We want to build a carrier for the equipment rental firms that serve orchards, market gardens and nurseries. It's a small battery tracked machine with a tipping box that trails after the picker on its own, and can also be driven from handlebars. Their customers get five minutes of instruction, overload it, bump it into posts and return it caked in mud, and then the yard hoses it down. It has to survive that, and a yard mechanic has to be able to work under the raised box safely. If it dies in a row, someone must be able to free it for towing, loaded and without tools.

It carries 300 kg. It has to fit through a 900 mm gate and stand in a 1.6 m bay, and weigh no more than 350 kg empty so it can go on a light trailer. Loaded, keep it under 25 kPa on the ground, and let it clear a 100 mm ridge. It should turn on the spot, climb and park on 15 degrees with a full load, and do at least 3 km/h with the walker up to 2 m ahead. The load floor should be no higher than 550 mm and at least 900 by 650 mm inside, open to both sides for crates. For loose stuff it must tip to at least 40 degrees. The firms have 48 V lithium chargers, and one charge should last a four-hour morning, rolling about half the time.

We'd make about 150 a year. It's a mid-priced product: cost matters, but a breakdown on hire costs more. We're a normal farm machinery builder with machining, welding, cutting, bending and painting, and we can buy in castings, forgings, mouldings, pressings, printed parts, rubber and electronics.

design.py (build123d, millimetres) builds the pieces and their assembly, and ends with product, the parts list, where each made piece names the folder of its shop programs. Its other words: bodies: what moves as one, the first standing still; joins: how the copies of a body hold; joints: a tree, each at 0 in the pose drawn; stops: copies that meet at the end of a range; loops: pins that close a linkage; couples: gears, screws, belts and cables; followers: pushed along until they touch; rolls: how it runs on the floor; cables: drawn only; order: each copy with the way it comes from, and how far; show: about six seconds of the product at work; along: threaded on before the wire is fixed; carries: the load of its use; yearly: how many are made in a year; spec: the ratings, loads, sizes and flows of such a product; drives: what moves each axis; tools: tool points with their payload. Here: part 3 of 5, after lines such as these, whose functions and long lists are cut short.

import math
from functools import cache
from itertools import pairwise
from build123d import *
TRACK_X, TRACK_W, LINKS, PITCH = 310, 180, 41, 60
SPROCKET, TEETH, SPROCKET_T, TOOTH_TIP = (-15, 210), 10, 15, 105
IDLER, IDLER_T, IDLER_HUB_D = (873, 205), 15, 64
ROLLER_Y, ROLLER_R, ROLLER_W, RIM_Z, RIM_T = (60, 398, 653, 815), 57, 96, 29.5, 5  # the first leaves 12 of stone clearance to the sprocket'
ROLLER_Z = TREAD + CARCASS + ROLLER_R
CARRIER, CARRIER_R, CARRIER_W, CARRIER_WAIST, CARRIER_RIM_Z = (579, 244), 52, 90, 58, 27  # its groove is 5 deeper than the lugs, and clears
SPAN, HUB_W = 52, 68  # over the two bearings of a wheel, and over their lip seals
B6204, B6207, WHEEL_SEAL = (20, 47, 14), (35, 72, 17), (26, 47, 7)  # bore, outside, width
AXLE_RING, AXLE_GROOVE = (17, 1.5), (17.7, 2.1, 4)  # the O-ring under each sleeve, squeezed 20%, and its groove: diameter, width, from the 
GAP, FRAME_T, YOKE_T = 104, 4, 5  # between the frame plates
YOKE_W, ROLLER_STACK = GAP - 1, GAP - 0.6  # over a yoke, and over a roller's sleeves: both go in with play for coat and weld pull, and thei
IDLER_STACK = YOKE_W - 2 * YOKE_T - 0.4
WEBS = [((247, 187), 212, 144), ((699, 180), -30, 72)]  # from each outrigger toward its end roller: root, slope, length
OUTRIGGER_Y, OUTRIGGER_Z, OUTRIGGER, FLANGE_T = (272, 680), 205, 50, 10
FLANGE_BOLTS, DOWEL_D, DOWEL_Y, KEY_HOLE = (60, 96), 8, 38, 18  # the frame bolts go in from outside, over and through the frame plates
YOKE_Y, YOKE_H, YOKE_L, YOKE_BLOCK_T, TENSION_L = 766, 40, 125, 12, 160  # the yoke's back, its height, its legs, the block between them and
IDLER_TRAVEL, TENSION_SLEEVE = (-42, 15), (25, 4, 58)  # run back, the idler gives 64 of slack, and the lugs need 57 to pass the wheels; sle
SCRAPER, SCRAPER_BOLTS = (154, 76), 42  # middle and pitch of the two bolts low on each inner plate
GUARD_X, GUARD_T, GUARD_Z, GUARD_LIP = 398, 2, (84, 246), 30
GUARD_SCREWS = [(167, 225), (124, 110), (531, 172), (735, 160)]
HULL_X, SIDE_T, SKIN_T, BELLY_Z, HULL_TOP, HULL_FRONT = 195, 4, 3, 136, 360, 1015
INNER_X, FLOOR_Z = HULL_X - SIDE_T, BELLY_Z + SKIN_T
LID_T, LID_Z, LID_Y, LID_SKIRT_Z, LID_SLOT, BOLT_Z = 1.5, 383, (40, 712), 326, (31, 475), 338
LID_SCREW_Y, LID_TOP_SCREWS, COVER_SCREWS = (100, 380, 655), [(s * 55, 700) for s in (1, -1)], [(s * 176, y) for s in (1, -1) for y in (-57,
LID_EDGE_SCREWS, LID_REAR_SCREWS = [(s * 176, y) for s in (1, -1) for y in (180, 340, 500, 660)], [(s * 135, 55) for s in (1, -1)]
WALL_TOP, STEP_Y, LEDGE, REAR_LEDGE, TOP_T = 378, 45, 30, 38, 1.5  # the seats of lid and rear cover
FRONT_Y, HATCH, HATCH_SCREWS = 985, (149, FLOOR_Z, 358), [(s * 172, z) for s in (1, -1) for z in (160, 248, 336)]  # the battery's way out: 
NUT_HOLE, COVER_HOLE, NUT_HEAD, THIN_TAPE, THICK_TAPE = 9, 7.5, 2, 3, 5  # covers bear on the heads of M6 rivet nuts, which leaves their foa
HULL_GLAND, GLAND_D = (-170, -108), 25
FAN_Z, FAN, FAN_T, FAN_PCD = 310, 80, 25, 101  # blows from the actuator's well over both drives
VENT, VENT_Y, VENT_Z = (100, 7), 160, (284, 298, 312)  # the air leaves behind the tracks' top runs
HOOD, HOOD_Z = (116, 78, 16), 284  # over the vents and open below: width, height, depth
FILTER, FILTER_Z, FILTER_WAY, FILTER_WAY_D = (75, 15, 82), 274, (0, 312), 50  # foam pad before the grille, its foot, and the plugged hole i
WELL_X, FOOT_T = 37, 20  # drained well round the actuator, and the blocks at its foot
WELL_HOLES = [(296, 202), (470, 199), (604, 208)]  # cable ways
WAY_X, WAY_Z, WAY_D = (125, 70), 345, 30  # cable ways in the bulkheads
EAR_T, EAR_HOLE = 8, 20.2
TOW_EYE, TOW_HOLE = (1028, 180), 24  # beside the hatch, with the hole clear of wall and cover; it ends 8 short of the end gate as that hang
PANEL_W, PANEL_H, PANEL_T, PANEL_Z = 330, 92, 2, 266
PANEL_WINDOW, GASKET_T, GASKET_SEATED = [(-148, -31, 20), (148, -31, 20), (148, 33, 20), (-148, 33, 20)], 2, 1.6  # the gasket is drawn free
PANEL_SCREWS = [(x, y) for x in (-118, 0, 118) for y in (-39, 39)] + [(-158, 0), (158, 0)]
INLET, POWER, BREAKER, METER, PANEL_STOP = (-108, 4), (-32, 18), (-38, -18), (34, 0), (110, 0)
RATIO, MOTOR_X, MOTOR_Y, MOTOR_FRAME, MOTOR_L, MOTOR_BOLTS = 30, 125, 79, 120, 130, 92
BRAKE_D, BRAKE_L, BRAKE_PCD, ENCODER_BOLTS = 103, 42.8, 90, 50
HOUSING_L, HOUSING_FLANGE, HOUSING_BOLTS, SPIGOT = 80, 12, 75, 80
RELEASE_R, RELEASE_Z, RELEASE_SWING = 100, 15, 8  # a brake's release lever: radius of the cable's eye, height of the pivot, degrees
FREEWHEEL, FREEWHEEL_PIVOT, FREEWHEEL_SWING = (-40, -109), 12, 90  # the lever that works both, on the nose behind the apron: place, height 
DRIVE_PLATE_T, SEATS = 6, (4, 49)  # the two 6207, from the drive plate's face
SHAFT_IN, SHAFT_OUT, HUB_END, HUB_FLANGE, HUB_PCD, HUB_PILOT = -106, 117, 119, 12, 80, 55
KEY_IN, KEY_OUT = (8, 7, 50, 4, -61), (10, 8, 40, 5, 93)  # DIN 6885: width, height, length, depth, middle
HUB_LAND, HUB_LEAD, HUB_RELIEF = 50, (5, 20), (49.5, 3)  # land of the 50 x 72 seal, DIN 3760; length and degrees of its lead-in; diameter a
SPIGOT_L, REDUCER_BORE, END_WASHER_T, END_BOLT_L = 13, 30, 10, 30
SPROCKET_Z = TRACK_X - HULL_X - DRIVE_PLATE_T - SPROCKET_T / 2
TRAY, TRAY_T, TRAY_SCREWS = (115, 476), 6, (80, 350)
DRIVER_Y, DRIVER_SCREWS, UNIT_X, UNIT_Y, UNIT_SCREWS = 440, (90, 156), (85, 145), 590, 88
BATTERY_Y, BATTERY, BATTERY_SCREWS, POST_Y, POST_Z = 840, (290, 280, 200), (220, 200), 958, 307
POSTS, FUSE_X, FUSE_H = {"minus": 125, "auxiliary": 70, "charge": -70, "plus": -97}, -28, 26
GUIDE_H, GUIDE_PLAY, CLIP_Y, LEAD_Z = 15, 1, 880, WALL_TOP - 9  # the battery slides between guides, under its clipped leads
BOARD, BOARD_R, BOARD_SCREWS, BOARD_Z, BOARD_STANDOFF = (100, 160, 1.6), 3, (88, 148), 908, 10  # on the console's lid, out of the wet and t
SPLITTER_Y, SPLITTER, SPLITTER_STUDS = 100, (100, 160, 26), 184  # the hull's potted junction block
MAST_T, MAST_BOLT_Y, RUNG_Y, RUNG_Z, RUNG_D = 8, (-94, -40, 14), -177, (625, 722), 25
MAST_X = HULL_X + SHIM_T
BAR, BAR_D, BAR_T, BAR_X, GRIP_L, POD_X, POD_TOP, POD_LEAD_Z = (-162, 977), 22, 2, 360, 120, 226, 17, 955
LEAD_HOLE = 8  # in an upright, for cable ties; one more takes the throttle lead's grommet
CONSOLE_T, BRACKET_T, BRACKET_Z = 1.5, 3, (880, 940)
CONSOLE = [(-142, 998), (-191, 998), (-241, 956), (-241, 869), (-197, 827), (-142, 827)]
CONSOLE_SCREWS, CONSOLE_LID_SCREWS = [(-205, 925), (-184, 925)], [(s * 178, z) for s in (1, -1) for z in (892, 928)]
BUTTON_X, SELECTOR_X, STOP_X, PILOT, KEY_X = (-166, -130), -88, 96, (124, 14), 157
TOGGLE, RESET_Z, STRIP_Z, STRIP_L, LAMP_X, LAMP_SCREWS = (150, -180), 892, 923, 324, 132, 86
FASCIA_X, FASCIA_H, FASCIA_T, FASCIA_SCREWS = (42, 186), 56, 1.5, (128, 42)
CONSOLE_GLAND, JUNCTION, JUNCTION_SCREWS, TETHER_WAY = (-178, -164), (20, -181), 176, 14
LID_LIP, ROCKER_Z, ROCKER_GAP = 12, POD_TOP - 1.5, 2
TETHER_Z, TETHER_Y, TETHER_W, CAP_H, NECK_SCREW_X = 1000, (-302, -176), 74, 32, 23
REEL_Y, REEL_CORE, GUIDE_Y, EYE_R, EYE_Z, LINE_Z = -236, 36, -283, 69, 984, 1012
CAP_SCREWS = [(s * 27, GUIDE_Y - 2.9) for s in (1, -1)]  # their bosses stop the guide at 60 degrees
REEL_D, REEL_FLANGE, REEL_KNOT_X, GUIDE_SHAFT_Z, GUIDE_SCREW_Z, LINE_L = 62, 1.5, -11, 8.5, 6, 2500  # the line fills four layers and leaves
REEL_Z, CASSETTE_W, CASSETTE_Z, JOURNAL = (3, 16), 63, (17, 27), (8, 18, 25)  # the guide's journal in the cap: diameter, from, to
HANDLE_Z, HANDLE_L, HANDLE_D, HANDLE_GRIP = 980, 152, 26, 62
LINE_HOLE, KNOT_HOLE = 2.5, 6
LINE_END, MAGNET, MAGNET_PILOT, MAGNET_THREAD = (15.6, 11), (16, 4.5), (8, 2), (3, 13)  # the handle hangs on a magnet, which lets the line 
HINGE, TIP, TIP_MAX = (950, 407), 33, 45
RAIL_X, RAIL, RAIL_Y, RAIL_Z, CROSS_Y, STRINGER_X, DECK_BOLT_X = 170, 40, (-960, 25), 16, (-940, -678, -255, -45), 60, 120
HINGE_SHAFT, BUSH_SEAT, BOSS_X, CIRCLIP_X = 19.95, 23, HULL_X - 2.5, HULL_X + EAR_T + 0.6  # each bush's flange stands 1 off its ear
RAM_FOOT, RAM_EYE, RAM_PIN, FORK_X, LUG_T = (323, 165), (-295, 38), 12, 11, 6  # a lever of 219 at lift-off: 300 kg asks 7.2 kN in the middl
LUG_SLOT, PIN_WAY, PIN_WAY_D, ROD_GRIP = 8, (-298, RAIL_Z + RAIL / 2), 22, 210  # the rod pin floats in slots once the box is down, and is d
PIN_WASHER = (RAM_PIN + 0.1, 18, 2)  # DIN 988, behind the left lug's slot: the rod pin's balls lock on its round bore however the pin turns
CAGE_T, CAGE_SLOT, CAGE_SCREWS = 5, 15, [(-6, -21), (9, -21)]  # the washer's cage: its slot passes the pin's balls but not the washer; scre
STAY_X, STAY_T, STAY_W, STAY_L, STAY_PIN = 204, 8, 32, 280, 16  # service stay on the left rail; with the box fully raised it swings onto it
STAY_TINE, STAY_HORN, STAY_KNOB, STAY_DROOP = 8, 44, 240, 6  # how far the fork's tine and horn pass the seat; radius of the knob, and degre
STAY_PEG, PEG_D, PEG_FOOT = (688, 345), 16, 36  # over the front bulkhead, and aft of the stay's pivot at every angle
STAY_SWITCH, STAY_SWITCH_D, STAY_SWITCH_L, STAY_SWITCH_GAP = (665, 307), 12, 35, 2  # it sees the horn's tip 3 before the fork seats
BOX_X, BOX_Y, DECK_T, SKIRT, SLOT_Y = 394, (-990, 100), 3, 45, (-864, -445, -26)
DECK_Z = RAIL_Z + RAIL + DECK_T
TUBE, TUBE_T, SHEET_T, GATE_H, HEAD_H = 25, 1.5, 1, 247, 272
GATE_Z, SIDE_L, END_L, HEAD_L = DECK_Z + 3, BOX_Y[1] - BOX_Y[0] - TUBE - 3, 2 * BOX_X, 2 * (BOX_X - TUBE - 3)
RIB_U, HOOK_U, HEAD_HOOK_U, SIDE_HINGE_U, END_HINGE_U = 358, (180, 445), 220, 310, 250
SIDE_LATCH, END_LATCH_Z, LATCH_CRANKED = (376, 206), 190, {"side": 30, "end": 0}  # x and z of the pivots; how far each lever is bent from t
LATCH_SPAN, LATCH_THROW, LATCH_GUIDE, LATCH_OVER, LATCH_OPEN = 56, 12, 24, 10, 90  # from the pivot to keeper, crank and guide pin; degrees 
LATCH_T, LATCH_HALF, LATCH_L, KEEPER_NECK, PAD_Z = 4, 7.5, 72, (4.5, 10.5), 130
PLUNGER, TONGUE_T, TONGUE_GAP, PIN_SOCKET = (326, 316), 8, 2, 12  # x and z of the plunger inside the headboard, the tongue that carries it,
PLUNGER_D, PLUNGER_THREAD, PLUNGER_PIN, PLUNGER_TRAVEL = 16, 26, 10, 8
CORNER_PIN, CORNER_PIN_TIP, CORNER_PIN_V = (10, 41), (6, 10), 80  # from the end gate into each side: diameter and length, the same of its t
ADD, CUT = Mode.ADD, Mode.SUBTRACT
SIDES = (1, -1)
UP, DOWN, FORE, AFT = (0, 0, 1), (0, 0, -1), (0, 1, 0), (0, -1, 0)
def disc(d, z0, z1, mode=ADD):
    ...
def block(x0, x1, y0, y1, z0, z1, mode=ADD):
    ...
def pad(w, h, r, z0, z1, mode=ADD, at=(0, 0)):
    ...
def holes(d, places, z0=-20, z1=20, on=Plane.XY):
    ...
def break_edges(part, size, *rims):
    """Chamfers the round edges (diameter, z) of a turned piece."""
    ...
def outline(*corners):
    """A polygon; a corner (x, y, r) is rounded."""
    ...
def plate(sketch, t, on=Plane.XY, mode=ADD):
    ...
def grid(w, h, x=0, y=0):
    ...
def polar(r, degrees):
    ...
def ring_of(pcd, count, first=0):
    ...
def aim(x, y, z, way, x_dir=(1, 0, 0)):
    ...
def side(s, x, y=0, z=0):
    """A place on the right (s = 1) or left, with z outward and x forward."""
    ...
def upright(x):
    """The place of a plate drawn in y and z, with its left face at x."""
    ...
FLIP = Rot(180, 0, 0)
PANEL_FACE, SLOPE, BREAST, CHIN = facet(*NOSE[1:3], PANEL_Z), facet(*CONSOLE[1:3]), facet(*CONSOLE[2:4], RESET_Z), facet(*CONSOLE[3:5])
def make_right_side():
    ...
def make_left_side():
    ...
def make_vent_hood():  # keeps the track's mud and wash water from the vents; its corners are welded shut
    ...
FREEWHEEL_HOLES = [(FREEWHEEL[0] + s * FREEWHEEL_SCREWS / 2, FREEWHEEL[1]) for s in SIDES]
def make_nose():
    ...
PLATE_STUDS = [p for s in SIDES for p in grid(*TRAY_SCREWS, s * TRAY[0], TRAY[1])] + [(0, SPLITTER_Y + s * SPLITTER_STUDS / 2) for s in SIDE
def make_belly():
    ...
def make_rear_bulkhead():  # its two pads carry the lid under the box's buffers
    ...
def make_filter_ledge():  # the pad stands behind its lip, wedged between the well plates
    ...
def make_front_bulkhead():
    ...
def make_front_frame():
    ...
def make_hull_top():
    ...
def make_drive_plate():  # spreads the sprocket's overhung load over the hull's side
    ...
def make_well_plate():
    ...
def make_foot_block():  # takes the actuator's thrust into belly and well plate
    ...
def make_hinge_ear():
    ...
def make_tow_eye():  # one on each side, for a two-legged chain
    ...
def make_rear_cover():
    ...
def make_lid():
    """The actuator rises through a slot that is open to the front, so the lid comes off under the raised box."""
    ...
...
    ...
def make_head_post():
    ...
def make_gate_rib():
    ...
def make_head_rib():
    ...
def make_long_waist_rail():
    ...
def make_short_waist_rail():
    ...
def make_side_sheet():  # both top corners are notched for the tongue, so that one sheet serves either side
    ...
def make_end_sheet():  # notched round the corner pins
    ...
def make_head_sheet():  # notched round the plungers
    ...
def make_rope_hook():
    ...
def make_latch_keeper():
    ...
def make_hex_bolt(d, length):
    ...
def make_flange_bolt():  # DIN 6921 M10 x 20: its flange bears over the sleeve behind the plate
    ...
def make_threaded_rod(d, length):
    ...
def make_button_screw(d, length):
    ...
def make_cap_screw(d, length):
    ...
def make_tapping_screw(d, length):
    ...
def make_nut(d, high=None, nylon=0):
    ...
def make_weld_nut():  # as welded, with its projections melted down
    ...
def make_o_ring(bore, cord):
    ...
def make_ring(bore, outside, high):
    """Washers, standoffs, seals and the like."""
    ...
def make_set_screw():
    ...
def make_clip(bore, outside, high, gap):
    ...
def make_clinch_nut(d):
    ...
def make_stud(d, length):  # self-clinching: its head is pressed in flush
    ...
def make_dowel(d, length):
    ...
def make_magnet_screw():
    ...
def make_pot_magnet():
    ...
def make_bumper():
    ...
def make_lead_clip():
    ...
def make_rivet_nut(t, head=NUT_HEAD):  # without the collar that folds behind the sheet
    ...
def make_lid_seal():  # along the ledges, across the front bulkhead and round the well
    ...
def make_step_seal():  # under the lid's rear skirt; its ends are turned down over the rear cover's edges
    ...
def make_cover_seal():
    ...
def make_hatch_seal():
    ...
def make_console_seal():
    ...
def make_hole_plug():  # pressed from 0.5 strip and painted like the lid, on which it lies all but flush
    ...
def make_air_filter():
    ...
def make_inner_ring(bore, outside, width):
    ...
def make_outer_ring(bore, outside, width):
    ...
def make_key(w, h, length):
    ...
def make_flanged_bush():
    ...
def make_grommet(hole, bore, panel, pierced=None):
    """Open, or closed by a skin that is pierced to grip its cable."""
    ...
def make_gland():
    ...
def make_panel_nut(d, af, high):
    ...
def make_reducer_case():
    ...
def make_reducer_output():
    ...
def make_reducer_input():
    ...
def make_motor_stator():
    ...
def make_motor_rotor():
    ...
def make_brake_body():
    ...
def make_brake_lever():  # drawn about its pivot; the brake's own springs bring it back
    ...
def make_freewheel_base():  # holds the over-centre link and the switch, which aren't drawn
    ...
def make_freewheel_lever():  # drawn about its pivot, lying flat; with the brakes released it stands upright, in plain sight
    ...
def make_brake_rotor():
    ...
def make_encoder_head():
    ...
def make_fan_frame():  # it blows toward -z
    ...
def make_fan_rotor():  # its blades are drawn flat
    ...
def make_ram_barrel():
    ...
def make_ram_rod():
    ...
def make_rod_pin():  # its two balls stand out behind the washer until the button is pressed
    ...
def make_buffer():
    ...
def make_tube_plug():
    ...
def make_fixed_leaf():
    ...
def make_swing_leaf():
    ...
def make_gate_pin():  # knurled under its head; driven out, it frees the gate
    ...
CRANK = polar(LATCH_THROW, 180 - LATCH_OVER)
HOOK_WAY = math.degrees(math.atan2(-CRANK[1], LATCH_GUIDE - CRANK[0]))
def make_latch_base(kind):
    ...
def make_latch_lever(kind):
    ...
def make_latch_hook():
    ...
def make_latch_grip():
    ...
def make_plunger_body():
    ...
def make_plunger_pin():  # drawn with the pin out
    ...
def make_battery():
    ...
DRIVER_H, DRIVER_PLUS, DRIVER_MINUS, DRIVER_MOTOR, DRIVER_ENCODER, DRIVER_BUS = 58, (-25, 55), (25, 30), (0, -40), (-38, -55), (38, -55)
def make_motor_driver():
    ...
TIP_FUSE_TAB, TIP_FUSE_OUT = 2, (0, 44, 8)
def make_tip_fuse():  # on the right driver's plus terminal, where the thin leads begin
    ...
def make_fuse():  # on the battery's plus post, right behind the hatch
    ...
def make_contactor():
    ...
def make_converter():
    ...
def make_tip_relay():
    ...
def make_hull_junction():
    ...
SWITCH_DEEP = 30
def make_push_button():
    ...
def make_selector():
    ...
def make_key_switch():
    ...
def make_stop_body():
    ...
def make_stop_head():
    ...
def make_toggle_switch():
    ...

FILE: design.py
@cache
def make_stay_switch():  # its face is at z = 0
    with BuildPart() as switch:
        disc(STAY_SWITCH_D, -STAY_SWITCH_L, 0)
        break_edges(switch, 0.5, (STAY_SWITCH_D, 0))
    return switch.part


@cache
def make_pilot_lamp():
    with BuildPart() as lamp:
        disc(10, 0, 3)
        fillet(lamp.edges().sort_by(Axis.Z)[-1], 2)
        disc(8, -18, 0)
    return lamp.part


@cache
def make_breaker():
    with BuildPart() as breaker:
        disc(16, 0, 4)
        disc(10, 4, 11)
        disc(12, -SWITCH_DEEP, 0)
    return breaker.part


@cache
def make_charge_inlet():
    with BuildPart() as inlet:
        pad(64, 54, 14, 0, 12)  # flange and its rubber cap
        fillet(inlet.edges().group_by(Axis.Z)[-1], 3)
        block(-14, 14, 24, 30, 2, 9)
        disc(40, -SWITCH_DEEP, 0)
    return inlet.part


@cache
def make_battery_meter():
    with BuildPart() as meter:
        pad(51, 29, 2, 0, 2.5)
        pad(40, 18, 1, 2, 2.5, CUT)
        pad(46, 24, 1, -SWITCH_DEEP, 0)
        plate(outline((-23.5, -PANEL_T), (-23, -8), (23, -8), (23.5, -PANEL_T)), 8, Plane.XZ.offset(-4))  # barbs
    return meter.part


@cache
def make_light_strip():
    with BuildPart() as light:
        pad(STRIP_L, 7, 2, 0, 4)
    return light.part


@cache
def make_lamp():
    with BuildPart() as lamp:
        pad(LAMP_SCREWS + 12, 28, 5, -12, 0)
        pad(53.4, 21.4, 3, 0, CONSOLE_T + 2)
        holes(4, [(s * LAMP_SCREWS / 2, 0) for s in SIDES], -9, 0)
    return lamp.part


@cache
def make_junction_block():
    with BuildPart() as junction:
        pad(JUNCTION_SCREWS + 14, 28, 3, 0, 20)
        holes(4, [(s * JUNCTION_SCREWS / 2, 0) for s in SIDES], 0, 9)
    return junction.part


@cache
def make_hand_knob(d=40, stud=25):
    with BuildPart() as knob:
        disc(d, 23, 38)
        with PolarLocations(d / 2 + 3, 7):
            disc(11, 23, 38, CUT)
        with Locations((0, 0, 18)):
            Cone(9, d / 2 - 5, 10)
        disc(18, 0, 13)
        disc(8, -stud, 0)
    return knob.part


@cache
def make_grip():
    with BuildPart() as grip:
        disc(26, -GRIP_L, 3)
        fillet(grip.edges().sort_by(Axis.Z)[-1], 3)
        disc(30, -GRIP_L, 4 - GRIP_L)
        disc(BAR_D, -GRIP_L, 0, CUT)
    return grip.part


@cache
def make_pod():
    with BuildPart() as pod:
        disc(33, -11, 11)
        pad(20, 44, 3, -11, 11, at=(0, POD_TOP - 22))
        with Locations(aim(0, -20, 0, (1, 0, 0), UP)):  # its clamp screw, drawn as part of it
            disc(12, -11, 11)
            disc(7, -15, -11)
        disc(BAR_D, -11, 11, CUT)
        holes(6.1, [(0, ROCKER_Z)], -6.1, 6.1)
    return pod.part


@cache
def make_pod_button():  # a rocker: pressed in front its track goes ahead, pressed behind it goes back
    under = POD_TOP - ROCKER_Z + ROCKER_GAP
    with BuildPart() as button:
        plate(outline((-11, under), (11, under), (11, under + 5, 2), (0, under + 3.5, 10), (-11, under + 5, 2)), 14, Plane.XY.offset(-7))
        block(-1.25, 1.25, 0, under, -6, 6)
        disc(6, -6, 6)
    return button.part


def sensor(deep):
    with BuildPart() as body:
        disc(22, -3 - deep, -3)
        disc(10, -3, 2.5)
        disc(6.05, -10, 2.5, CUT)
    return body.part


@cache
def make_reel_sensor():
    return sensor(18)


@cache
def make_guide_sensor():
    return sensor(15)


@cache
def make_reel_shaft():
    with BuildPart() as shaft:
        disc(6, -10, 26)
        block(2.5, 3, -3, 3, REEL_Z[0], 26, CUT)
    return shaft.part


@cache
def make_guide_shaft():
    with BuildPart() as shaft:
        disc(6, -10, GUIDE_SHAFT_Z)
        block(2.5, 3, -3, 3, 3, GUIDE_SHAFT_Z, CUT)
    return shaft.part


@cache
def make_spring_case():
    with BuildPart() as case:
        pad(CASSETTE_W, CASSETTE_W, 3, *CASSETTE_Z)
        disc(14.1, CASSETTE_Z[0], 26.2, CUT)
        disc(20.2, 21, 24, CUT)
    return case.part


@cache
def make_spring_arbor():
    with BuildPart() as arbor:
        disc(14, CASSETTE_Z[0], 26)
        disc(20, 21.1, 23.9)
        disc(6, CASSETTE_Z[0], 26, CUT)
        block(2.5, 3.5, -2, 2, CASSETTE_Z[0], 26)  # takes the flat of the sensor's shaft
    return arbor.part


@cache
def make_eye_bolt():
    with BuildPart() as eye:
        disc(12, 0, 4)
        disc(5, -10, 0)
        with Locations(Location((0, 0, 14), (90, 0, 0))):
            Torus(10, 2.2)
    return eye.part


@cache
def make_snap_hook():  # drawn as a closed oval
    with BuildPart() as hook:
        with BuildSketch(Plane.YZ.offset(-2)):
            with Locations((0, 25)):
                SlotOverall(50, 24, rotation=90)
                SlotOverall(42, 16, rotation=90, mode=CUT)
        extrude(amount=4)
        fillet(hook.edges().filter_by(Axis.X, reverse=True), 1.8)
    return hook.part


# ======== Places
def tipped(angle):
    return Pos(0, *HINGE) * Rot(-angle, 0, 0)

def point(at, x=0, y=0, z=0):
    return tuple(round(v, 3) for v in (Location(at) * Pos(x, y, z)).position)


def way(at, x=0, y=0, z=1):
    return tuple(round(v, 5) for v in (Location(at) * Pos(x, y, z)).position - Location(at).position)


def ram_reach(angle):
    """Length between the actuator's pins, and its slope, at this angle of the box."""
    _, y, z = point(tipped(angle), 0, *RAM_EYE)
    return math.dist((y, z), RAM_FOOT), math.degrees(math.atan2(z - RAM_FOOT[1], y - RAM_FOOT[0]))


def on(face, at=(0, 0), z=0):
    return Location(face) * Pos(*at, z)


def gate_rails(gate, height):
    return [gate * Rot(0, 0, a) * Pos(0, (TUBE - height) / 2, -TUBE / 2) for a in (0, 180)]


def gate_post(gate, length, s):
    """At the gate's +x (s = 1) or -x end, with its own x upward."""
    return gate * Rot(0, 0, s * 90) * Pos(0, (TUBE - length) / 2, -TUBE / 2) * Rot(0, 90 - s * 90, 0)


BOX = tipped(TIP)
RAM_L, RAM_SLOPE = ram_reach(TIP)
RAM = Pos(0, *RAM_FOOT) * Rot(RAM_SLOPE - 90, 0, 0)
ROLLERS = [side(s, TRACK_X, y, ROLLER_Z) for s in SIDES for y in ROLLER_Y]
IDLERS, CARRIERS = ([side(s, TRACK_X, *at) for s in SIDES] for at in (IDLER, CARRIER))
WHEEL_BEARINGS = [at * Pos(0, 0, z) for at in ROLLERS + IDLERS + CARRIERS for z in (-SPAN / 2, SPAN / 2 - B6204[2])]
WHEEL_SEALS = [at * Pos(0, 0, z) for at in ROLLERS + IDLERS + CARRIERS for z in (-HUB_W / 2, HUB_W / 2 - WHEEL_SEAL[2])]
BOTH_ENDS = [Pos(), FLIP]
AXLE_ENDS = [end * Pos(0, 0, GAP / 2 + FRAME_T) for end in BOTH_ENDS]
AXLE_RINGS = [at * end * Pos(0, 0, sum(ring_groove(stack)) / 2) for wheels, stack in ((ROLLERS, ROLLER_STACK), (IDLERS, IDLER_STACK), (CARRIERS, ROLLER_STACK)) for at in wheels for end in BOTH_ENDS]
FRAME_BOLTS = [(s, p) for s in SIDES for y in OUTRIGGER_Y for p in grid(*FLANGE_BOLTS, y, OUTRIGGER_Z)]
REAR_WEBS, FRONT_WEBS = ([Pos(s * TRACK_X, *root) * Rot(slope, 0, 0) for s in SIDES] for root, slope, _ in WEBS)
SHAFTS, REDUCERS = ([side(s, x, *SPROCKET) for s in SIDES] for x in (HULL_X + DRIVE_PLATE_T, INNER_X))
MOTORS = [aim(s * MOTOR_X, MOTOR_Y, SPROCKET[1], FORE) for s in SIDES]
BRAKES = [at * Pos(0, 0, MOTOR_L) for at in MOTORS]
RELEASES, FREEWHEEL_AT = [at * Pos(0, 0, RELEASE_Z) for at in BRAKES], Pos(*FREEWHEEL, HULL_TOP)
TENSIONERS = [aim(s * TRACK_X, 0, IDLER[1], FORE) for s in SIDES]
TRAY_Z = FLOOR_Z + TRAY_T
DRIVERS = [Pos(s * TRAY[0], DRIVER_Y, TRAY_Z) for s in SIDES]
RELAY, CONVERTER, CONTACTOR = (Pos(x, UNIT_Y, TRAY_Z) for x in (*UNIT_X, -UNIT_X[0]))
FUSE, FAN_AT = Pos(POSTS["plus"], POST_Y, POST_Z), aim(0, OUTRIGGER_Y[0] - SKIN_T / 2 - FAN_T, FAN_Z, FORE)
TIP_FUSE, FILTER_AT = DRIVERS[0] * Pos(*DRIVER_PLUS, DRIVER_H), Pos(0, OUTRIGGER_Y[0] + SKIN_T / 2, FILTER_Z)
PANEL_BACK, PANEL = PANEL_FACE.offset(GASKET_SEATED), PANEL_FACE.offset(GASKET_SEATED + PANEL_T)
CONSOLE_FLOOR = Plane.XY.offset(CONSOLE[-1][1] + CONSOLE_T)
CONSOLE_FRONT, FASCIA = aim(0, CONSOLE[0][0], 0, AFT), SLOPE.offset(FASCIA_T)
BOARD_AT = CONSOLE_FRONT * Pos(0, BOARD_Z, BOARD_STANDOFF) * Rot(0, 0, 90)
ROCKERS = [side(1, s * POD_X, BAR[0], BAR[1] + ROCKER_Z) for s in SIDES]
STOPS = [on(PANEL, PANEL_STOP), on(FASCIA, (STOP_X, 0))]
PUSH_BUTTONS = [on(BREAST), *[on(FASCIA, (x, 0)) for x in BUTTON_X]]
SWITCH_NUTS = [on(PANEL_FACE, at) for at in (PANEL_STOP, POWER)] + [on(BREAST, z=-CONSOLE_T)] + [on(SLOPE, (x, 0), -CONSOLE_T) for x in (*BUTTON_X, SELECTOR_X, STOP_X, KEY_X)]
GLANDS = [(Pos(*HULL_GLAND, HULL_TOP), SKIN_T), (Pos(*CONSOLE_GLAND, CONSOLE[-1][1]) * FLIP * Rot(0, 0, 90), CONSOLE_T)]
REEL, GUIDE = Pos(0, REEL_Y, TETHER_Z), Pos(0, GUIDE_Y, TETHER_Z)
EYE_Y = GUIDE_Y - EYE_R
SIDE_GATES = [BOX * aim(s * BOX_X, BOX_Y[0] + SIDE_L / 2, GATE_Z + GATE_H / 2, (s, 0, 0), (0, s, 0)) for s in SIDES]
END_GATE = BOX * aim(0, BOX_Y[1], GATE_Z + GATE_H / 2, FORE, (-1, 0, 0))
HEADBOARD = BOX * aim(0, BOX_Y[0], DECK_Z + HEAD_H / 2, AFT)
GATE_HINGES = [gate * Pos(s * u, -GATE_H / 2 - 1.5, 4) for gate, u in zip([*SIDE_GATES, END_GATE], (SIDE_HINGE_U, SIDE_HINGE_U, END_HINGE_U)) for s in SIDES]
PLUNGERS = [BOX * aim(s * PLUNGER[0], TONGUE_Y + PLUNGER_THREAD, PLUNGER[1], FORE) for s in SIDES]
LEAN = polar(1, 90 + LATCH_CRANKED["side"])  # a side latch pulls up and inward, with its lever hanging plumb
SIDE_LATCHES = [BOX * aim(s * SIDE_LATCH[0], BOX_Y[0] - LATCH_HALF, SIDE_LATCH[1], (0, s, 0), (s * LEAN[0], 0, LEAN[1])) for s in SIDES]
END_LATCHES = [BOX * aim(s * (BOX_X + LATCH_HALF), BOX_Y[1] - TUBE / 2 - LATCH_SPAN, END_LATCH_Z, (1, 0, 0), FORE) for s in SIDES]
KEEPERS = ([BOX * aim(s * (SIDE_LATCH[0] + LATCH_SPAN * LEAN[0]), BOX_Y[0], SIDE_LATCH[1] + LATCH_SPAN * LEAN[1], AFT) for s in SIDES]
           + [BOX * side(s, BOX_X, BOX_Y[1] - TUBE / 2, END_LATCH_Z) for s in SIDES])
HOOK = Pos(*CRANK) * Rot(0, 0, HOOK_WAY)
BUMPERS = [BOX * side(s, HEAD_X, BOX_Y[0] + TUBE / 2, PAD_Z) * FLIP for s in SIDES] + [BOX * aim(s * POST_X, BOX_Y[0] + SIDE_L, END_LATCH_Z, AFT) for s in SIDES]
STOWED = BOX * aim(-STAY_X - STAY_T, *PIN_WAY, (1, 0, 0), AFT)
STAY, STAY_SWITCH_AT = STOWED * Rot(0, 0, STAY_DROOP), side(-1, STAY_X - STAY_SWITCH_GAP, *STAY_SWITCH)
BULKHEADS = [aim(0, y + SKIN_T / 2, 0, AFT) for y in OUTRIGGER_Y]
WELL_PLATES = [upright(WELL_X), upright(-WELL_X - SKIN_T)]
RIVET_NUTS = [Pos(*p, HULL_TOP) for p in COVER_SCREWS] + [side(s, HULL_X, y, BOLT_Z) for s in SIDES for y in LID_SCREW_Y] + [aim(x, FRONT_Y + SIDE_T, z, FORE) for x, z in HATCH_SCREWS]
TOP_RIVET_NUTS = [Pos(*p, WALL_TOP + TOP_T) for p in LID_TOP_SCREWS]
EDGE_RIVET_NUTS, SPACER_HEAD = [Pos(*p, WALL_TOP) for p in LID_EDGE_SCREWS], LID_Z - LID_T - WALL_TOP
COVER_Z, HATCH_Y = HULL_TOP + NUT_HEAD, FRONT_Y + SIDE_T + NUT_HEAD
LID_STANDOFF = LID_Z - COVER_Z - 2 * LID_T
DECK_NUTS = [(s * DECK_BOLT_X, y) for y in CROSS_Y if y != CROSS_Y[1] for s in SIDES]
BUFFERS = [(s * DECK_BOLT_X, CROSS_Y[1]) for s in SIDES]

if __name__ == "__main__":
    assembly = Compound(children=[
        Pos(0, 0, BELLY_Z) * make_belly(),  # Belly-1
        Pos() * make_nose(),  # Nose-1
        upright(INNER_X) * make_right_side(),  # Right side-1
        upright(-INNER_X) * make_left_side(),  # Left side-1
        BULKHEADS[0] * make_rear_bulkhead(),  # Rear bulkhead-1
        BULKHEADS[1] * make_front_bulkhead(),  # Front bulkhead-1
        aim(0, FRONT_Y + SIDE_T, 0, AFT) * make_front_frame(),  # Front frame-1
        Pos(0, 0, WALL_TOP) * make_hull_top(),  # Hull top-1
        *[at * make_well_plate() for at in WELL_PLATES],  # Well plate
        *[upright(x) * Pos(*RAM_FOOT) * make_foot_block() for x in (WELL_X - FOOT_T, -WELL_X)],  # Foot block
        *[upright(x) * Pos(*HINGE) * make_hinge_ear() for x in (HULL_X, -HULL_X - EAR_T)],  # Hinge ear
        *[upright(x) * Pos(*TOW_EYE) * make_tow_eye() for x in (HULL_X, -HULL_X - EAR_T)],  # Tow eye
        *[upright(x) * Pos(*SPROCKET) * make_drive_plate() for x in (HULL_X, -HULL_X - DRIVE_PLATE_T)],  # Drive plate
        *[Pos(*p, BELLY_Z) * make_stud(6, 18) for p in PLATE_STUDS],  # Plate stud
        *[side(s, INNER_X, *p) * make_weld_nut() for s, p in FRAME_BOLTS],  # Weld nut
        *[aim(s * HULL_X, VENT_Y, HOOD_Z, (s, 0, 0), (0, s, 0)) * make_vent_hood() for s in SIDES],  # Vent hood
        FILTER_AT * make_filter_ledge(),  # Filter ledge-1
        FILTER_AT * make_air_filter(),  # Air filter-1
        Pos(*FILTER_WAY, LID_Z) * make_hole_plug(),  # Filter plug-1
        *[Pos(0, 0, FLOOR_Z + GUIDE_H / 2) * Rot(0, 90 - 90 * s, 0) * make_battery_guide() for s in SIDES],  # Battery guide
        side(-1, HULL_X, *STAY_PEG) * make_stay_peg(),  # Stay peg-1
        STAY_SWITCH_AT * make_stay_switch(),  # Stay switch-1
        side(-1, HULL_X + 4, *STAY_SWITCH) * make_panel_nut(STAY_SWITCH_D, 17, 4),  # Stay switch nut-1
        *[on(PANEL_FACE, p, -SKIN_T) * FLIP * make_clinch_nut(4) for p in PANEL_SCREWS],  # Panel clinch nut
        *[at * make_rivet_nut(SIDE_T) for at in RIVET_NUTS],  # Rivet nut
        *[at * make_rivet_nut(TOP_T) for at in TOP_RIVET_NUTS],  # Top rivet nut
        *[at * make_rivet_nut(SIDE_T, SPACER_HEAD) for at in EDGE_RIVET_NUTS],  # Edge rivet nut
        *[at * Pos(s * x, WAY_Z) * make_grommet(WAY_D, 24, SKIN_T) for at in BULKHEADS for s in SIDES for x in WAY_X],  # Grommet
        *[at * Pos(*p) * make_grommet(WAY_D, 24, SKIN_T, 8) for at in WELL_PLATES for p in WELL_HOLES[1:]],  # Well grommet
        WELL_PLATES[0] * Pos(*WELL_HOLES[0]) * make_grommet(WAY_D, 24, SKIN_T, 5),  # Actuator grommet-1
        WELL_PLATES[1] * Pos(*WELL_HOLES[0]) * make_grommet(WAY_D, 24, SKIN_T, 0),  # Blind grommet-1
        Pos(0, 0, COVER_Z) * make_rear_cover(),  # Rear cover-1
        Pos(0, 0, COVER_Z - THIN_TAPE) * make_cover_seal(),  # Cover seal-1
        Pos(0, 0, COVER_Z + LID_T) * make_step_seal(),  # Step seal-1
        Pos() * make_lid(),  # Lid-1
        Pos(0, 0, LID_Z - LID_T - THICK_TAPE) * make_lid_seal(),  # Lid seal-1
        Pos(0, HATCH_Y, 0) * make_battery_cover(),  # Battery cover-1
        aim(0, HATCH_Y, 0, AFT) * make_hatch_seal(),  # Hatch seal-1
        *[at * Pos(0, 0, NUT_HEAD + LID_T) * make_button_screw(6, 18) for at in RIVET_NUTS + TOP_RIVET_NUTS],  # Cover screw
        *[at * Pos(0, 0, SPACER_HEAD + LID_T) * make_button_screw(6, 18) for at in EDGE_RIVET_NUTS],  # Cover screw
        *[Pos(*p, LID_Z - LID_T) * make_panel_nut(5, 8, LID_STANDOFF) for p in LID_REAR_SCREWS],  # Lid standoff
        *[at * make_button_screw(5, 8) for p in LID_REAR_SCREWS for at in (Pos(*p, COVER_Z) * FLIP, Pos(*p, LID_Z))],  # Standoff screw

        *[side(s, HULL_X, y, OUTRIGGER_Z) * make_outrigger_flange() for s in SIDES for y in OUTRIGGER_Y],  # Outrigger flange
        *[Pos(s * (HULL_X + FLANGE_T + OUTRIGGER_L / 2), y, OUTRIGGER_Z) * Rot(0, 0, 90 - s * 90) * make_outrigger() for s in SIDES for y in OUTRIGGER_Y],  # Outrigger
        *[at * Pos(0, 0, OUTRIGGER_Y[1]) * make_tension_sleeve() for at in TENSIONERS],  # Tension sleeve
        *[upright(s * (TRACK_X + u * (GAP + FRAME_T) / 2) - FRAME_T / 2) * make_frame_plate() for s in SIDES for u in (-1, 1)],  # Frame plate
        *[at * make_rear_web() for at in REAR_WEBS],  # Rear web
        *[at * make_front_web() for at in FRONT_WEBS],  # Front web
        *[side(s, GUARD_X - GUARD_T - STANDOFF_L, *p) * make_guard_post() for s in SIDES for p in GUARD_SCREWS],  # Guard post
        *[side(s, INNER_X, y + DOWEL_Y, OUTRIGGER_Z) * make_dowel(DOWEL_D, SIDE_T + FLANGE_T) for s in SIDES for y in OUTRIGGER_Y],  # Frame dowel
        *[side(s, HULL_X + FLANGE_T, *p) * make_cap_screw(10, 25) for s, p in FRAME_BOLTS],  # Frame bolt
        *[aim(s * (TRACK_X - GAP / 2), *SCRAPER, (s, 0, 0), (0, s, 0)) * make_scraper() for s in SIDES],  # Scraper
        *[side(s, TRACK_X - GAP / 2 - FRAME_T, *p) * FLIP * make_hex_bolt(8, 20) for s in SIDES for p in SCRAPER_HOLES],  # Scraper bolt
        *[side(s, TRACK_X - GAP / 2 + SKIN_T, *p) * make_nut(8, nylon=2.4) for s in SIDES for p in SCRAPER_HOLES],  # Scraper nut
        *[at * make_road_roller() for at in ROLLERS],  # Road roller
        *[at * make_carrier_roller() for at in CARRIERS],  # Carrier roller
        *[at * make_roller_axle() for at in ROLLERS + CARRIERS],  # Roller axle
        *[at * end * make_roller_sleeve() for at in ROLLERS + CARRIERS for end in BOTH_ENDS],  # Roller sleeve
        *[at * make_o_ring(*AXLE_RING) for at in AXLE_RINGS],  # Axle ring
        *[at * end * make_flange_bolt() for at in ROLLERS + CARRIERS for end in AXLE_ENDS],  # Axle bolt
        *[at * make_inner_ring(*B6204) for at in WHEEL_BEARINGS],  # Wheel inner ring
        *[at * make_outer_ring(*B6204) for at in WHEEL_BEARINGS],  # Wheel outer ring
        *[at * make_ring(*WHEEL_SEAL) for at in WHEEL_SEALS],  # Wheel seal
        *[at * make_bearing_spacer() for at in ROLLERS + IDLERS + CARRIERS],  # Bearing spacer
        *[at * make_idler_hub() for at in IDLERS],  # Idler hub
        *[at * Pos(0, 0, -IDLER_T / 2) * make_idler_disc() for at in IDLERS],  # Idler disc
        *[at * make_idler_axle() for at in IDLERS],  # Idler axle
        *[at * end * make_idler_sleeve() for at in IDLERS for end in BOTH_ENDS],  # Idler sleeve
        *[at * end * make_ring(10.5, 30, 2.5) for at in IDLERS for end in AXLE_ENDS],  # Idler washer
        *[at * end * Pos(0, 0, 2.5) * make_hex_bolt(10, 30) for at in IDLERS for end in AXLE_ENDS],  # Idler bolt
        *[upright(s * TRACK_X + x) * Pos(YOKE_Y, IDLER[1]) * make_yoke_leg() for s in SIDES for x in (YOKE_W / 2 - YOKE_T, -YOKE_W / 2)],  # Yoke leg
        *[at * Pos(0, 0, YOKE_Y + YOKE_BLOCK_T) * make_threaded_rod(16, TENSION_L) for at in TENSIONERS],  # Tension screw
        *[at * Pos(0, 0, YOKE_Y) * make_yoke_block() for at in TENSIONERS],  # Yoke block
        *[at * Pos(0, 0, OUTRIGGER_Y[1]) * end * Pos(0, 0, TENSION_SLEEVE[2] / 2) * make_nut(16) for at in TENSIONERS for end in BOTH_ENDS],  # Tension nut
        *[upright(s * TRACK_X) * make_track() for s in SIDES],  # Track
        upright(GUARD_X - GUARD_T) * make_right_guard(),  # Right guard-1
        upright(GUARD_T - GUARD_X) * make_left_guard(),  # Left guard-1
        *[side(s, GUARD_X, *p) * make_button_screw(6, 10) for s in SIDES for p in GUARD_SCREWS],  # Guard screw

        *[at * make_reducer_case() for at in REDUCERS],  # Reducer case
        *[at * make_reducer_output() for at in REDUCERS],  # Reducer output
        *[at * make_reducer_input() for at in MOTORS],  # Reducer input
        *[at * make_motor_stator() for at in MOTORS],  # Motor stator
        *[at * make_motor_rotor() for at in MOTORS],  # Motor rotor
        *[at * Pos(*p, 10) * make_cap_screw(8, 20) for at in MOTORS for p in grid(MOTOR_BOLTS, MOTOR_BOLTS)],  # Motor screw
        *[at * make_brake_body() for at in BRAKES],  # Brake body
        *[at * make_brake_rotor() for at in BRAKES],  # Brake rotor
        *[at * make_brake_lever() for at in RELEASES],  # Brake lever
        FREEWHEEL_AT * make_freewheel_base(),  # Freewheel base-1
        FREEWHEEL_AT * Pos(0, 0, FREEWHEEL_PIVOT) * make_freewheel_lever(),  # Freewheel lever-1
        *[Pos(*p, HULL_TOP - SKIN_T) * FLIP * make_clinch_nut(5) for p in FREEWHEEL_HOLES],  # Freewheel clinch nut
        *[Pos(*p, HULL_TOP + 3) * make_button_screw(5, 10) for p in FREEWHEEL_HOLES],  # Freewheel screw
        *[at * Pos(*p, BRAKE_L) * make_cap_screw(5, 55) for at in BRAKES for p in ring_of(BRAKE_PCD, 3, 90)],  # Brake screw
        *[at * Pos(0, 0, BRAKE_L + 2) * make_ring(8, 20, 6) for at in BRAKES],  # Encoder magnet
        *[at * Pos(0, 0, BRAKE_L) * make_encoder_head() for at in BRAKES],  # Encoder head
        *[at * Pos(s * ENCODER_BOLTS / 2, 0, BRAKE_L + 3) * make_cap_screw(3, 8) for at in BRAKES for s in SIDES],  # Encoder screw
        *[at * make_housing() for at in SHAFTS],  # Shaft housing
        *[at * make_drive_shaft() for at in SHAFTS],  # Drive shaft
        *[at * Pos(0, 0, z) * make_inner_ring(*B6207) for at in SHAFTS for z in SEATS],  # Shaft inner ring
        *[at * Pos(0, 0, z) * make_outer_ring(*B6207) for at in SHAFTS for z in SEATS],  # Shaft outer ring
        *[at * make_ring_spacer() for at in SHAFTS],  # Ring spacer
        *[at * Pos(0, 0, SEATS[1] + B6207[2]) * make_clip(63, 75, 2.5, 10) for at in SHAFTS],  # Bore circlip
        *[at * Pos(0, 0, HOUSING_L - 9) * make_ring(HUB_LAND, 72, 8) for at in SHAFTS],  # Shaft seal
        *[at * Pos(REDUCER_BORE / 2 - KEY_IN[3], 0, KEY_IN[4]) * make_key(*KEY_IN[:3]) for at in SHAFTS],  # Reducer key
        *[at * Pos(B6207[0] / 2 - KEY_OUT[3], 0, KEY_OUT[4]) * make_key(*KEY_OUT[:3]) for at in SHAFTS],  # Hub key
        *[at * Pos(*p, HOUSING_FLANGE) * make_cap_screw(10, 35) for at in SHAFTS for p in grid(HOUSING_BOLTS, HOUSING_BOLTS)],  # Housing screw
        *[at * make_hub() for at in SHAFTS],  # Sprocket hub
        *[at * Pos(0, 0, SPROCKET_Z) * make_sprocket() for at in SHAFTS],  # Sprocket
        *[at * Pos(*p, SPROCKET_Z + SPROCKET_T) * make_cap_screw(10, 25) for at in SHAFTS for p in ring_of(HUB_PCD, 5, 180)],  # Sprocket screw
        *[at * Pos(0, 0, HUB_END) * make_end_washer() for at in SHAFTS],  # End washer
        *[at * Pos(0, 0, HUB_END + END_WASHER_T) * make_hex_bolt(12, END_BOLT_L) for at in SHAFTS],  # End bolt

        *[Pos(s * TRAY[0], TRAY[1], FLOOR_Z) * make_tray() for s in SIDES],  # Electronics plate
        *[Pos(*p, TRAY_Z) * make_nut(6, nylon=1.8) for p in PLATE_STUDS],  # Plate nut
        *[at * make_motor_driver() for at in DRIVERS],  # Motor driver
        FUSE * make_fuse(),  # Main fuse-1
        FUSE * Pos(0, 0, 4) * make_button_screw(8, 16),  # Fuse screw-1
        TIP_FUSE * make_tip_fuse(),  # Tip fuse-1
        TIP_FUSE * Pos(0, 0, TIP_FUSE_TAB) * make_button_screw(5, 8),  # Tip fuse screw-1
        CONTACTOR * make_contactor(),  # Contactor-1
        CONVERTER * make_converter(),  # Converter-1
        RELAY * make_tip_relay(),  # Tip relay-1
        *[at * Pos(*p, 3) * make_button_screw(4, 8) for at in DRIVERS for p in grid(*DRIVER_SCREWS)],  # Unit screw
        *[at * Pos(0, s * UNIT_SCREWS / 2, 3) * make_button_screw(4, 8) for at in (CONTACTOR, CONVERTER, RELAY) for s in SIDES],  # Unit screw
        Pos(0, BATTERY_Y, FLOOR_Z) * make_battery(),  # Battery-1
        *[Pos(*p, BELLY_Z) * FLIP * make_button_screw(8, 16) for p in grid(*BATTERY_SCREWS, 0, BATTERY_Y)],  # Battery screw
        *[Pos(s * x, CLIP_Y, WALL_TOP) * make_lead_clip() for s in SIDES for x in WAY_X],  # Lead clip
        Pos(0, SPLITTER_Y, FLOOR_Z) * make_hull_junction(),  # Hull junction-1
        FAN_AT * make_fan_frame(),  # Fan frame-1
        FAN_AT * make_fan_rotor(),  # Fan rotor-1
        *[FAN_AT * Pos(*p) * FLIP * make_cap_screw(4, 30) for p in ring_of(FAN_PCD, 4)],  # Fan screw
        on(PANEL_BACK, z=-GASKET_T) * make_panel_gasket(),  # Panel gasket-1
        on(PANEL_BACK) * make_rear_panel(),  # Rear panel-1
        *[on(PANEL, p) * make_button_screw(4, 10) for p in PANEL_SCREWS],  # Panel screw
        on(PANEL, INLET) * make_charge_inlet(),  # Charge inlet-1
        on(PANEL_FACE, INLET) * make_panel_nut(40, 46, 6),  # Inlet nut-1
        on(PANEL, BREAKER) * make_breaker(),  # Breaker-1
        on(PANEL_FACE, BREAKER) * make_panel_nut(12, 15, 3),  # Breaker nut-1
        on(PANEL, METER) * make_battery_meter(),  # Battery meter-1
        *[at * make_stop_body() for at in STOPS],  # Stop body
        *[at * make_stop_head() for at in STOPS],  # Stop head
        on(PANEL, POWER) * make_push_button(),  # Power button-1
        *[at * make_push_button() for at in PUSH_BUTTONS],  # Push button
        *[at * make_panel_nut(22, 25, 4) for at in SWITCH_NUTS],  # Switch nut
        *[at * make_gland() for at, t in GLANDS],  # Gland
        *[at * Pos(0, 0, -t) * make_panel_nut(GLAND_D, 31, 6) for at, t in GLANDS],  # Gland nut

        *[upright(x) * make_upright() for x in (MAST_X, -MAST_X - MAST_T)],  # Upright
        *[upright(x) * make_mast_shim() for x in (HULL_X, -MAST_X)],  # Mast shim
        *[upright(x) * make_console_shim() for x in (HULL_X, -MAST_X)],  # Console shim
        aim(0, RUNG_Y + SKIN_T / 2, 0, AFT) * make_mast_plate(),  # Mast plate-1

        Pos() * make_apron(),  # Apron-1
        side(1, 0, *BAR) * make_handlebar(),  # Handlebar-1
        *[side(1, 0, RUNG_Y, z) * make_rung() for z in RUNG_Z],  # Rung
        *[side(s, MAST_X + MAST_T, RUNG_Y, z) * make_hand_knob() for s in SIDES for z in RUNG_Z],  # Hand knob
        *[side(s, MAST_X + MAST_T, y, BOLT_Z) * make_hex_bolt(10, 30) for s in SIDES for y in MAST_BOLT_Y],  # Mast bolt
        *[side(s, INNER_X, y, BOLT_Z) * FLIP * make_nut(10, nylon=3) for s in SIDES for y in MAST_BOLT_Y],  # Mast nut
        *[side(s, MAST_X, BAR[0], POD_LEAD_Z) * make_grommet(LEAD_HOLE, 5, MAST_T) for s in SIDES],  # Throttle grommet
        *[side(1, s * POD_X, *BAR) * make_pod() for s in SIDES],  # Thumb pod
        *[at * make_pod_button() for at in ROCKERS],  # Thumb button
        *[side(s, BAR_X, *BAR) * make_grip() for s in SIDES],  # Grip
        Pos() * make_console(),  # Console-1
        *[Pos(s * HULL_X, 0, BRACKET_MID) * Rot(0, 90 - 90 * s, 0) * make_console_bracket() for s in SIDES],  # Console bracket
        *[side(s, HULL_X - BRACKET_T, *p) * FLIP * make_clinch_nut(6) for s in SIDES for p in CONSOLE_SCREWS],  # Console clinch nut
        *[aim(x, BRACKET_Y - BRACKET_T, z, AFT) * make_clinch_nut(5) for x, z in CONSOLE_LID_SCREWS],  # Lid clinch nut
        *[side(s, MAST_X + MAST_T, *p) * make_button_screw(6, 18) for s in SIDES for p in CONSOLE_SCREWS],  # Console screw
        CONSOLE_FRONT * make_console_lid(),  # Console lid-1
        Pos(0, CONSOLE[0][0], LIP_Z) * make_console_seal(),  # Console seal-1
        *[CONSOLE_FRONT * Pos(*p) * make_ring(3, 4.2, BOARD_STANDOFF) for p in BOARD_STUDS],  # Board standoff
        BOARD_AT * make_control_board(),  # Control board-1
        *[BOARD_AT * Pos(*p, BOARD[2]) * make_cap_screw(3, 8) for p in grid(*BOARD_SCREWS)],  # Board screw
        *[aim(x, CONSOLE[0][0], z, FORE) * make_button_screw(5, 8) for x, z in CONSOLE_LID_SCREWS],  # Console lid screw
        on(SLOPE) * make_right_fascia(),  # Right fascia-1
        on(SLOPE) * make_left_fascia(),  # Left fascia-1
        *[on(FASCIA, p) * make_tapping_screw(2.9, 9.5) for p in FASCIA_HOLES],  # Fascia screw
        on(FASCIA, (SELECTOR_X, 0)) * make_selector(),  # Speed selector-1
        on(FASCIA, (KEY_X, 0)) * make_key_switch(),  # Key switch-1
        on(FASCIA, PILOT) * make_pilot_lamp(),  # Pilot lamp-1
        on(SLOPE, PILOT, -CONSOLE_T) * make_panel_nut(8, 11, 2.5),  # Pilot lamp nut-1
        Pos(*TOGGLE, CONSOLE[0][1] - CONSOLE_T) * make_toggle_switch(),  # Lamp switch-1
        Pos(*TOGGLE, CONSOLE[0][1] + 2) * make_panel_nut(6, 9, 2),  # Lamp switch nut-1
        on(BREAST, (0, STRIP_Z - RESET_Z)) * make_light_strip(),  # Light strip-1
        *[on(CHIN, (s * LAMP_X, 0), -CONSOLE_T) * make_lamp() for s in SIDES],  # Lamp
        *[on(CHIN, (s * LAMP_X + u * LAMP_SCREWS / 2, 0)) * make_button_screw(4, 8) for s in SIDES for u in SIDES],  # Lamp screw
        on(CONSOLE_FLOOR, JUNCTION) * make_junction_block(),  # Junction block-1
        *[on(CONSOLE_FLOOR, (JUNCTION[0] + s * JUNCTION_SCREWS / 2, JUNCTION[1]), -CONSOLE_T) * FLIP * make_button_screw(4, 8) for s in SIDES],  # Junction screw

        on(SLOPE, z=-CONSOLE_T) * make_grommet(TETHER_WAY, 10, CONSOLE_T),  # Console grommet-1
        Pos() * make_tether_base(),  # Tether base-1
        *[on(SLOPE, (s * NECK_SCREW_X, 0), -CONSOLE_T) * FLIP * make_tapping_screw(3.5, 13) for s in SIDES],  # Base screw
        Pos(0, 0, TETHER_Z) * make_tether_cap(),  # Tether cap-1
        *[Pos(*p, CONSOLE[0][1]) * FLIP * make_tapping_screw(2.9, 9.5) for p in CAP_SCREWS],  # Cap screw
        REEL * make_reel_sensor(),  # Reel sensor-1
        REEL * make_reel_shaft(),  # Reel sensor shaft-1
        GUIDE * make_guide_sensor(),  # Guide sensor-1
        GUIDE * make_guide_shaft(),  # Guide sensor shaft-1
        *[at * Pos(0, 0, 2.4) * make_panel_nut(10, 13, 2.4) for at in (REEL, GUIDE)],  # Sensor nut
        REEL * make_reel(),  # Reel-1
        REEL * side(1, 8.5, 0, sum(REEL_Z) / 2) * make_set_screw(),  # Set screw-1
        GUIDE * side(1, 9, 0, GUIDE_SCREW_Z) * make_tapping_screw(2.9, 6.5),  # Guide screw-1
        REEL * make_spring_case(),  # Spring case-1
        REEL * make_spring_arbor(),  # Spring arbor-1
        GUIDE * make_guide_arm(),  # Guide arm-1
        Pos(0, EYE_Y, HANDLE_Z) * make_tether_handle(),  # Tether handle-1
        Pos(0, EYE_Y, HANDLE_Z - HANDLE_L) * FLIP * make_eye_bolt(),  # Belt eye-1
        Pos(0, EYE_Y, HANDLE_Z - HANDLE_L - 17.8) * FLIP * make_snap_hook(),  # Belt hook-1
        Pos(0, EYE_Y, HANDLE_Z - LINE_END[1]) * make_pot_magnet(),  # Tether magnet-1
        Pos(0, EYE_Y, HANDLE_Z - LINE_END[1]) * make_magnet_screw(),  # Magnet screw-1
        Pos(0, EYE_Y, HANDLE_Z) * make_line_end(),  # Line end-1
        Pos(0, EYE_Y, HANDLE_Z) * make_ring(LINE_HOLE, 14, 3),  # Line buffer-1

        RAM * make_ram_barrel(),  # Actuator barrel-1
        RAM * Pos(0, 0, RAM_L) * make_ram_rod(),  # Actuator rod-1
        side(1, WELL_X + SKIN_T, *RAM_FOOT) * make_foot_pin(),  # Foot pin-1
        side(1, WELL_X + SKIN_T, *RAM_FOOT) * Pos(0, 0, -FOOT_GRIP - 1.125) * make_clip(9, 18.5, 1.1, 7.6),  # Pin clip-1
        BOX * side(1, ROD_GRIP - FORK_X - LUG_T - PIN_WASHER[2] - 0.5, *RAM_EYE) * make_rod_pin(),  # Rod pin-1
        BOX * side(-1, FORK_X + LUG_T, *RAM_EYE) * make_ring(*PIN_WASHER),  # Pin washer-1
        BOX * upright(-FORK_X - LUG_T - CAGE_T) * Pos(*RAM_EYE) * make_washer_cage(),  # Washer cage-1
        *[BOX * side(-1, FORK_X + LUG_T + CAGE_T, RAM_EYE[0] + y, RAM_EYE[1] + z) * make_button_screw(4, 10) for y, z in CAGE_SCREWS],  # Cage screw
        STOWED * Pos(0, 0, STAY_T - STAY_GRIP - 1.325) * make_clip(12, 23, 1.3, 10.2),  # Stay clip-1
        STOWED * Pos(0, 0, STAY_T) * make_stay_pivot(),  # Stay pivot-1
        STAY * make_service_stay(),  # Service stay-1
        STOWED * Pos(STAY_KNOB, 0, STAY_T + STAY_BOSS_L) * FLIP * make_stay_boss(),  # Stay boss-1
        STOWED * Pos(STAY_KNOB) * FLIP * make_hand_knob(32, 20),  # Stay knob-1
        side(1, 0, *HINGE) * make_hinge_shaft(),  # Hinge shaft-1
        *[side(s, CIRCLIP_X + 0.05, *HINGE) * make_clip(19, 25, 1.2, 3.6) for s in SIDES],  # Hinge circlip
        *[BOX * Pos(s * RAIL_X, sum(RAIL_Y) / 2, RAIL_Z + RAIL / 2) * Rot(0, 0, 90) * make_frame_rail() for s in SIDES],  # Frame rail
        *[BOX * Pos(0, y, RAIL_Z + RAIL / 2) * make_cross_tube() for y in CROSS_Y],  # Cross tube
        *[BOX * Pos(s * DECK_BOLT_X, y, RAIL_Z + RAIL / 2) * make_bolt_sleeve() for y in CROSS_Y for s in SIDES],  # Bolt sleeve
        *[BOX * Pos(s * STRINGER_X, sum(CROSS_Y[:2]) / 2, RAIL_Z + RAIL / 2) * Rot(0, 0, 90) * make_rear_stringer() for s in SIDES],  # Rear stringer
        *[BOX * Pos(s * STRINGER_X, sum(CROSS_Y[1:3]) / 2, RAIL_Z + RAIL / 2) * Rot(0, 0, 90) * make_middle_stringer() for s in SIDES],  # Middle stringer
        *[BOX * Pos(s * STRINGER_X, sum(CROSS_Y[2:]) / 2, RAIL_Z + RAIL / 2) * Rot(0, 0, 90) * make_front_stringer() for s in SIDES],  # Front stringer
        *[BOX * aim(s * RAIL_X, y, RAIL_Z + RAIL / 2, out) * make_tube_plug() for y, out in zip(RAIL_Y, (AFT, FORE)) for s in SIDES],  # Tube plug
        *[BOX * side(s, BOSS_X) * make_hinge_boss() for s in SIDES],  # Hinge boss
        *[BOX * side(s, BOSS_X) * make_flanged_bush() for s in SIDES],  # Hinge bush
        *[BOX * upright(x) * Pos(*RAM_EYE) * make_rod_lug() for x in (FORK_X, -FORK_X - LUG_T)],  # Rod lug
        BOX * make_deck(),  # Deck-1
        *[BOX * Pos(*p, DECK_Z) * FLIP * make_stud(8, 55) for p in DECK_NUTS + BUFFERS],  # Deck stud
        *[BOX * Pos(*p, RAIL_Z) * FLIP * make_nut(8, nylon=2.4) for p in DECK_NUTS],  # Deck nut
        *[BOX * Pos(*p, RAIL_Z) * make_buffer() for p in BUFFERS],  # Buffer

        *[at * make_head_rail() for at in gate_rails(HEADBOARD, HEAD_H)],  # Head rail
        *[gate_post(HEADBOARD, HEAD_L, s) * make_head_post() for s in SIDES],  # Head post
        HEADBOARD * Pos(0, 0, -TUBE / 2) * Rot(0, 0, 90) * make_head_rib(),  # Head rib-1
        HEADBOARD * Pos(0, 0, -TUBE - SHEET_T) * make_head_sheet(),  # Head sheet-1
        *[at * make_side_rail() for gate in SIDE_GATES for at in gate_rails(gate, GATE_H)],  # Side rail
        *[at * make_end_rail() for at in gate_rails(END_GATE, GATE_H)],  # End rail
        *[gate_post(gate, SIDE_L, -s) * make_gate_post() for gate, s in zip(SIDE_GATES, SIDES)],  # Gate post
        *[gate_post(gate, SIDE_L, s) * make_socket_post() for gate, s in zip(SIDE_GATES, SIDES)],  # Socket post
        *[gate_post(END_GATE, END_L, -s) * make_pin_post() for s in SIDES],  # Pin post
        *[END_GATE * Pos(-s * POST_X, CORNER_PIN_V) * FLIP * make_corner_pin() for s in SIDES],  # Corner pin
        *[BOX * aim(s * PLUNGER[0], TONGUE_Y + TONGUE_T / 2, PLUNGER[1], (0, -s, 0), (s, 0, 0)) * make_gate_tongue() for s in SIDES],  # Gate tongue
        *[at * make_plunger_body() for at in PLUNGERS],  # Plunger body
        *[at * make_plunger_pin() for at in PLUNGERS],  # Plunger pin
        *[at * Pos(0, 0, TONGUE_T - PLUNGER_THREAD) * make_nut(PLUNGER_D, 8) for at in PLUNGERS],  # Plunger nut
        *[gate * Pos(u, 0, -TUBE / 2) * Rot(0, 0, 90) * make_gate_rib() for gate in SIDE_GATES for u in (-RIB_U, 0, RIB_U)],  # Gate rib
        END_GATE * Pos(0, 0, -TUBE / 2) * Rot(0, 0, 90) * make_gate_rib(),  # Gate rib-7
        *[gate * Pos(s * RIB_U / 2, 0, -TUBE / 2) * make_long_waist_rail() for gate in SIDE_GATES for s in SIDES],  # Long waist rail
        *[gate * Pos(s * (RIB_U + (TUBE + SHORT_BAY) / 2), 0, -TUBE / 2) * make_short_waist_rail() for gate in SIDE_GATES for s in SIDES],  # Short waist rail
        *[gate * Pos(0, 0, -TUBE - SHEET_T) * make_side_sheet() for gate in SIDE_GATES],  # Side sheet
        END_GATE * Pos(0, 0, -TUBE - SHEET_T) * make_end_sheet(),  # End sheet-1
        *[gate * Pos(s * u, GATE_H / 2 - TUBE, -TUBE) * make_rope_hook() for gate in SIDE_GATES for s in SIDES for u in HOOK_U],  # Rope hook
        *[HEADBOARD * Pos(s * HEAD_HOOK_U, HEAD_H / 2 - TUBE, -TUBE) * make_rope_hook() for s in SIDES],  # Rope hook
        *[at * make_fixed_leaf() for at in GATE_HINGES],  # Fixed leaf
        *[at * make_swing_leaf() for at in GATE_HINGES],  # Swing leaf
        *[at * make_gate_pin() for at in GATE_HINGES],  # Gate pin
        *[at * make_bumper() for at in BUMPERS],  # Gate bumper
        *[at * make_latch_keeper() for at in KEEPERS],  # Latch keeper
        *[at * make_latch_base("side") for at in SIDE_LATCHES],  # Side latch base
        *[at * make_latch_lever("side") for at in SIDE_LATCHES],  # Side latch
        *[at * HOOK * make_latch_hook() for at in SIDE_LATCHES],  # Side latch hook
        *[at * Rot(0, 0, LATCH_CRANKED["side"] - 90) * make_latch_grip() for at in SIDE_LATCHES],  # Latch grip
        *[at * make_latch_base("end") for at in END_LATCHES],  # End latch base
        *[at * make_latch_lever("end") for at in END_LATCHES],  # End latch
        *[at * HOOK * make_latch_hook() for at in END_LATCHES],  # End latch hook
    ])


# ======== The product
def some(name, *numbers):
    return [f"{name}-{n}" for n in numbers]


def share(name, k, each):
    """The k-th set (from 0) of so many copies."""
    return some(name, *range(k * each + 1, (k + 1) * each + 1))


def made(material, finish, *names):
    return {n: {"folder": n.lower().replace(" ", "_"), "material": material, "finish": finish} for n in names}


def bought(name, material, finish, grams, *threads, **more):
    return {"bought": name, "material": material, "finish": finish, "grams": grams, **({"threads": [t for group in threads for t in group]} if threads else {}), **more}


def thread(d, pitch, z0, z1, places=((0, 0),), male=False, at=Pos()):
    return [{"male": male, "d": d, "pitch": pitch, "from": point(at, *p, z0), "to": point(at, *p, z1)} for p in places]


STEEL, BLACK, YELLOW, ZINC = "mild steel S235", "#17181a paint", "#f5b400 paint", "zinc steel"
REDUCER = "right-angle planetary reducer 30:1, 120 frame, hollow shaft 30, 300 N m"
MOTOR = "brushless motor 48 V 1100 W, 3000 rpm, 3.5 N m, 10.5 N m peak, IP65, 120 frame, with winding thermistor"
BRAKE, ENCODER = "spring-applied brake 8 N m, 24 V 25 W, bore 14, 103 x 42.8, with sealing ring and spring-return release lever for a cable", "potted magnetic encoder 2000 cycles, 5 V, bore 8"
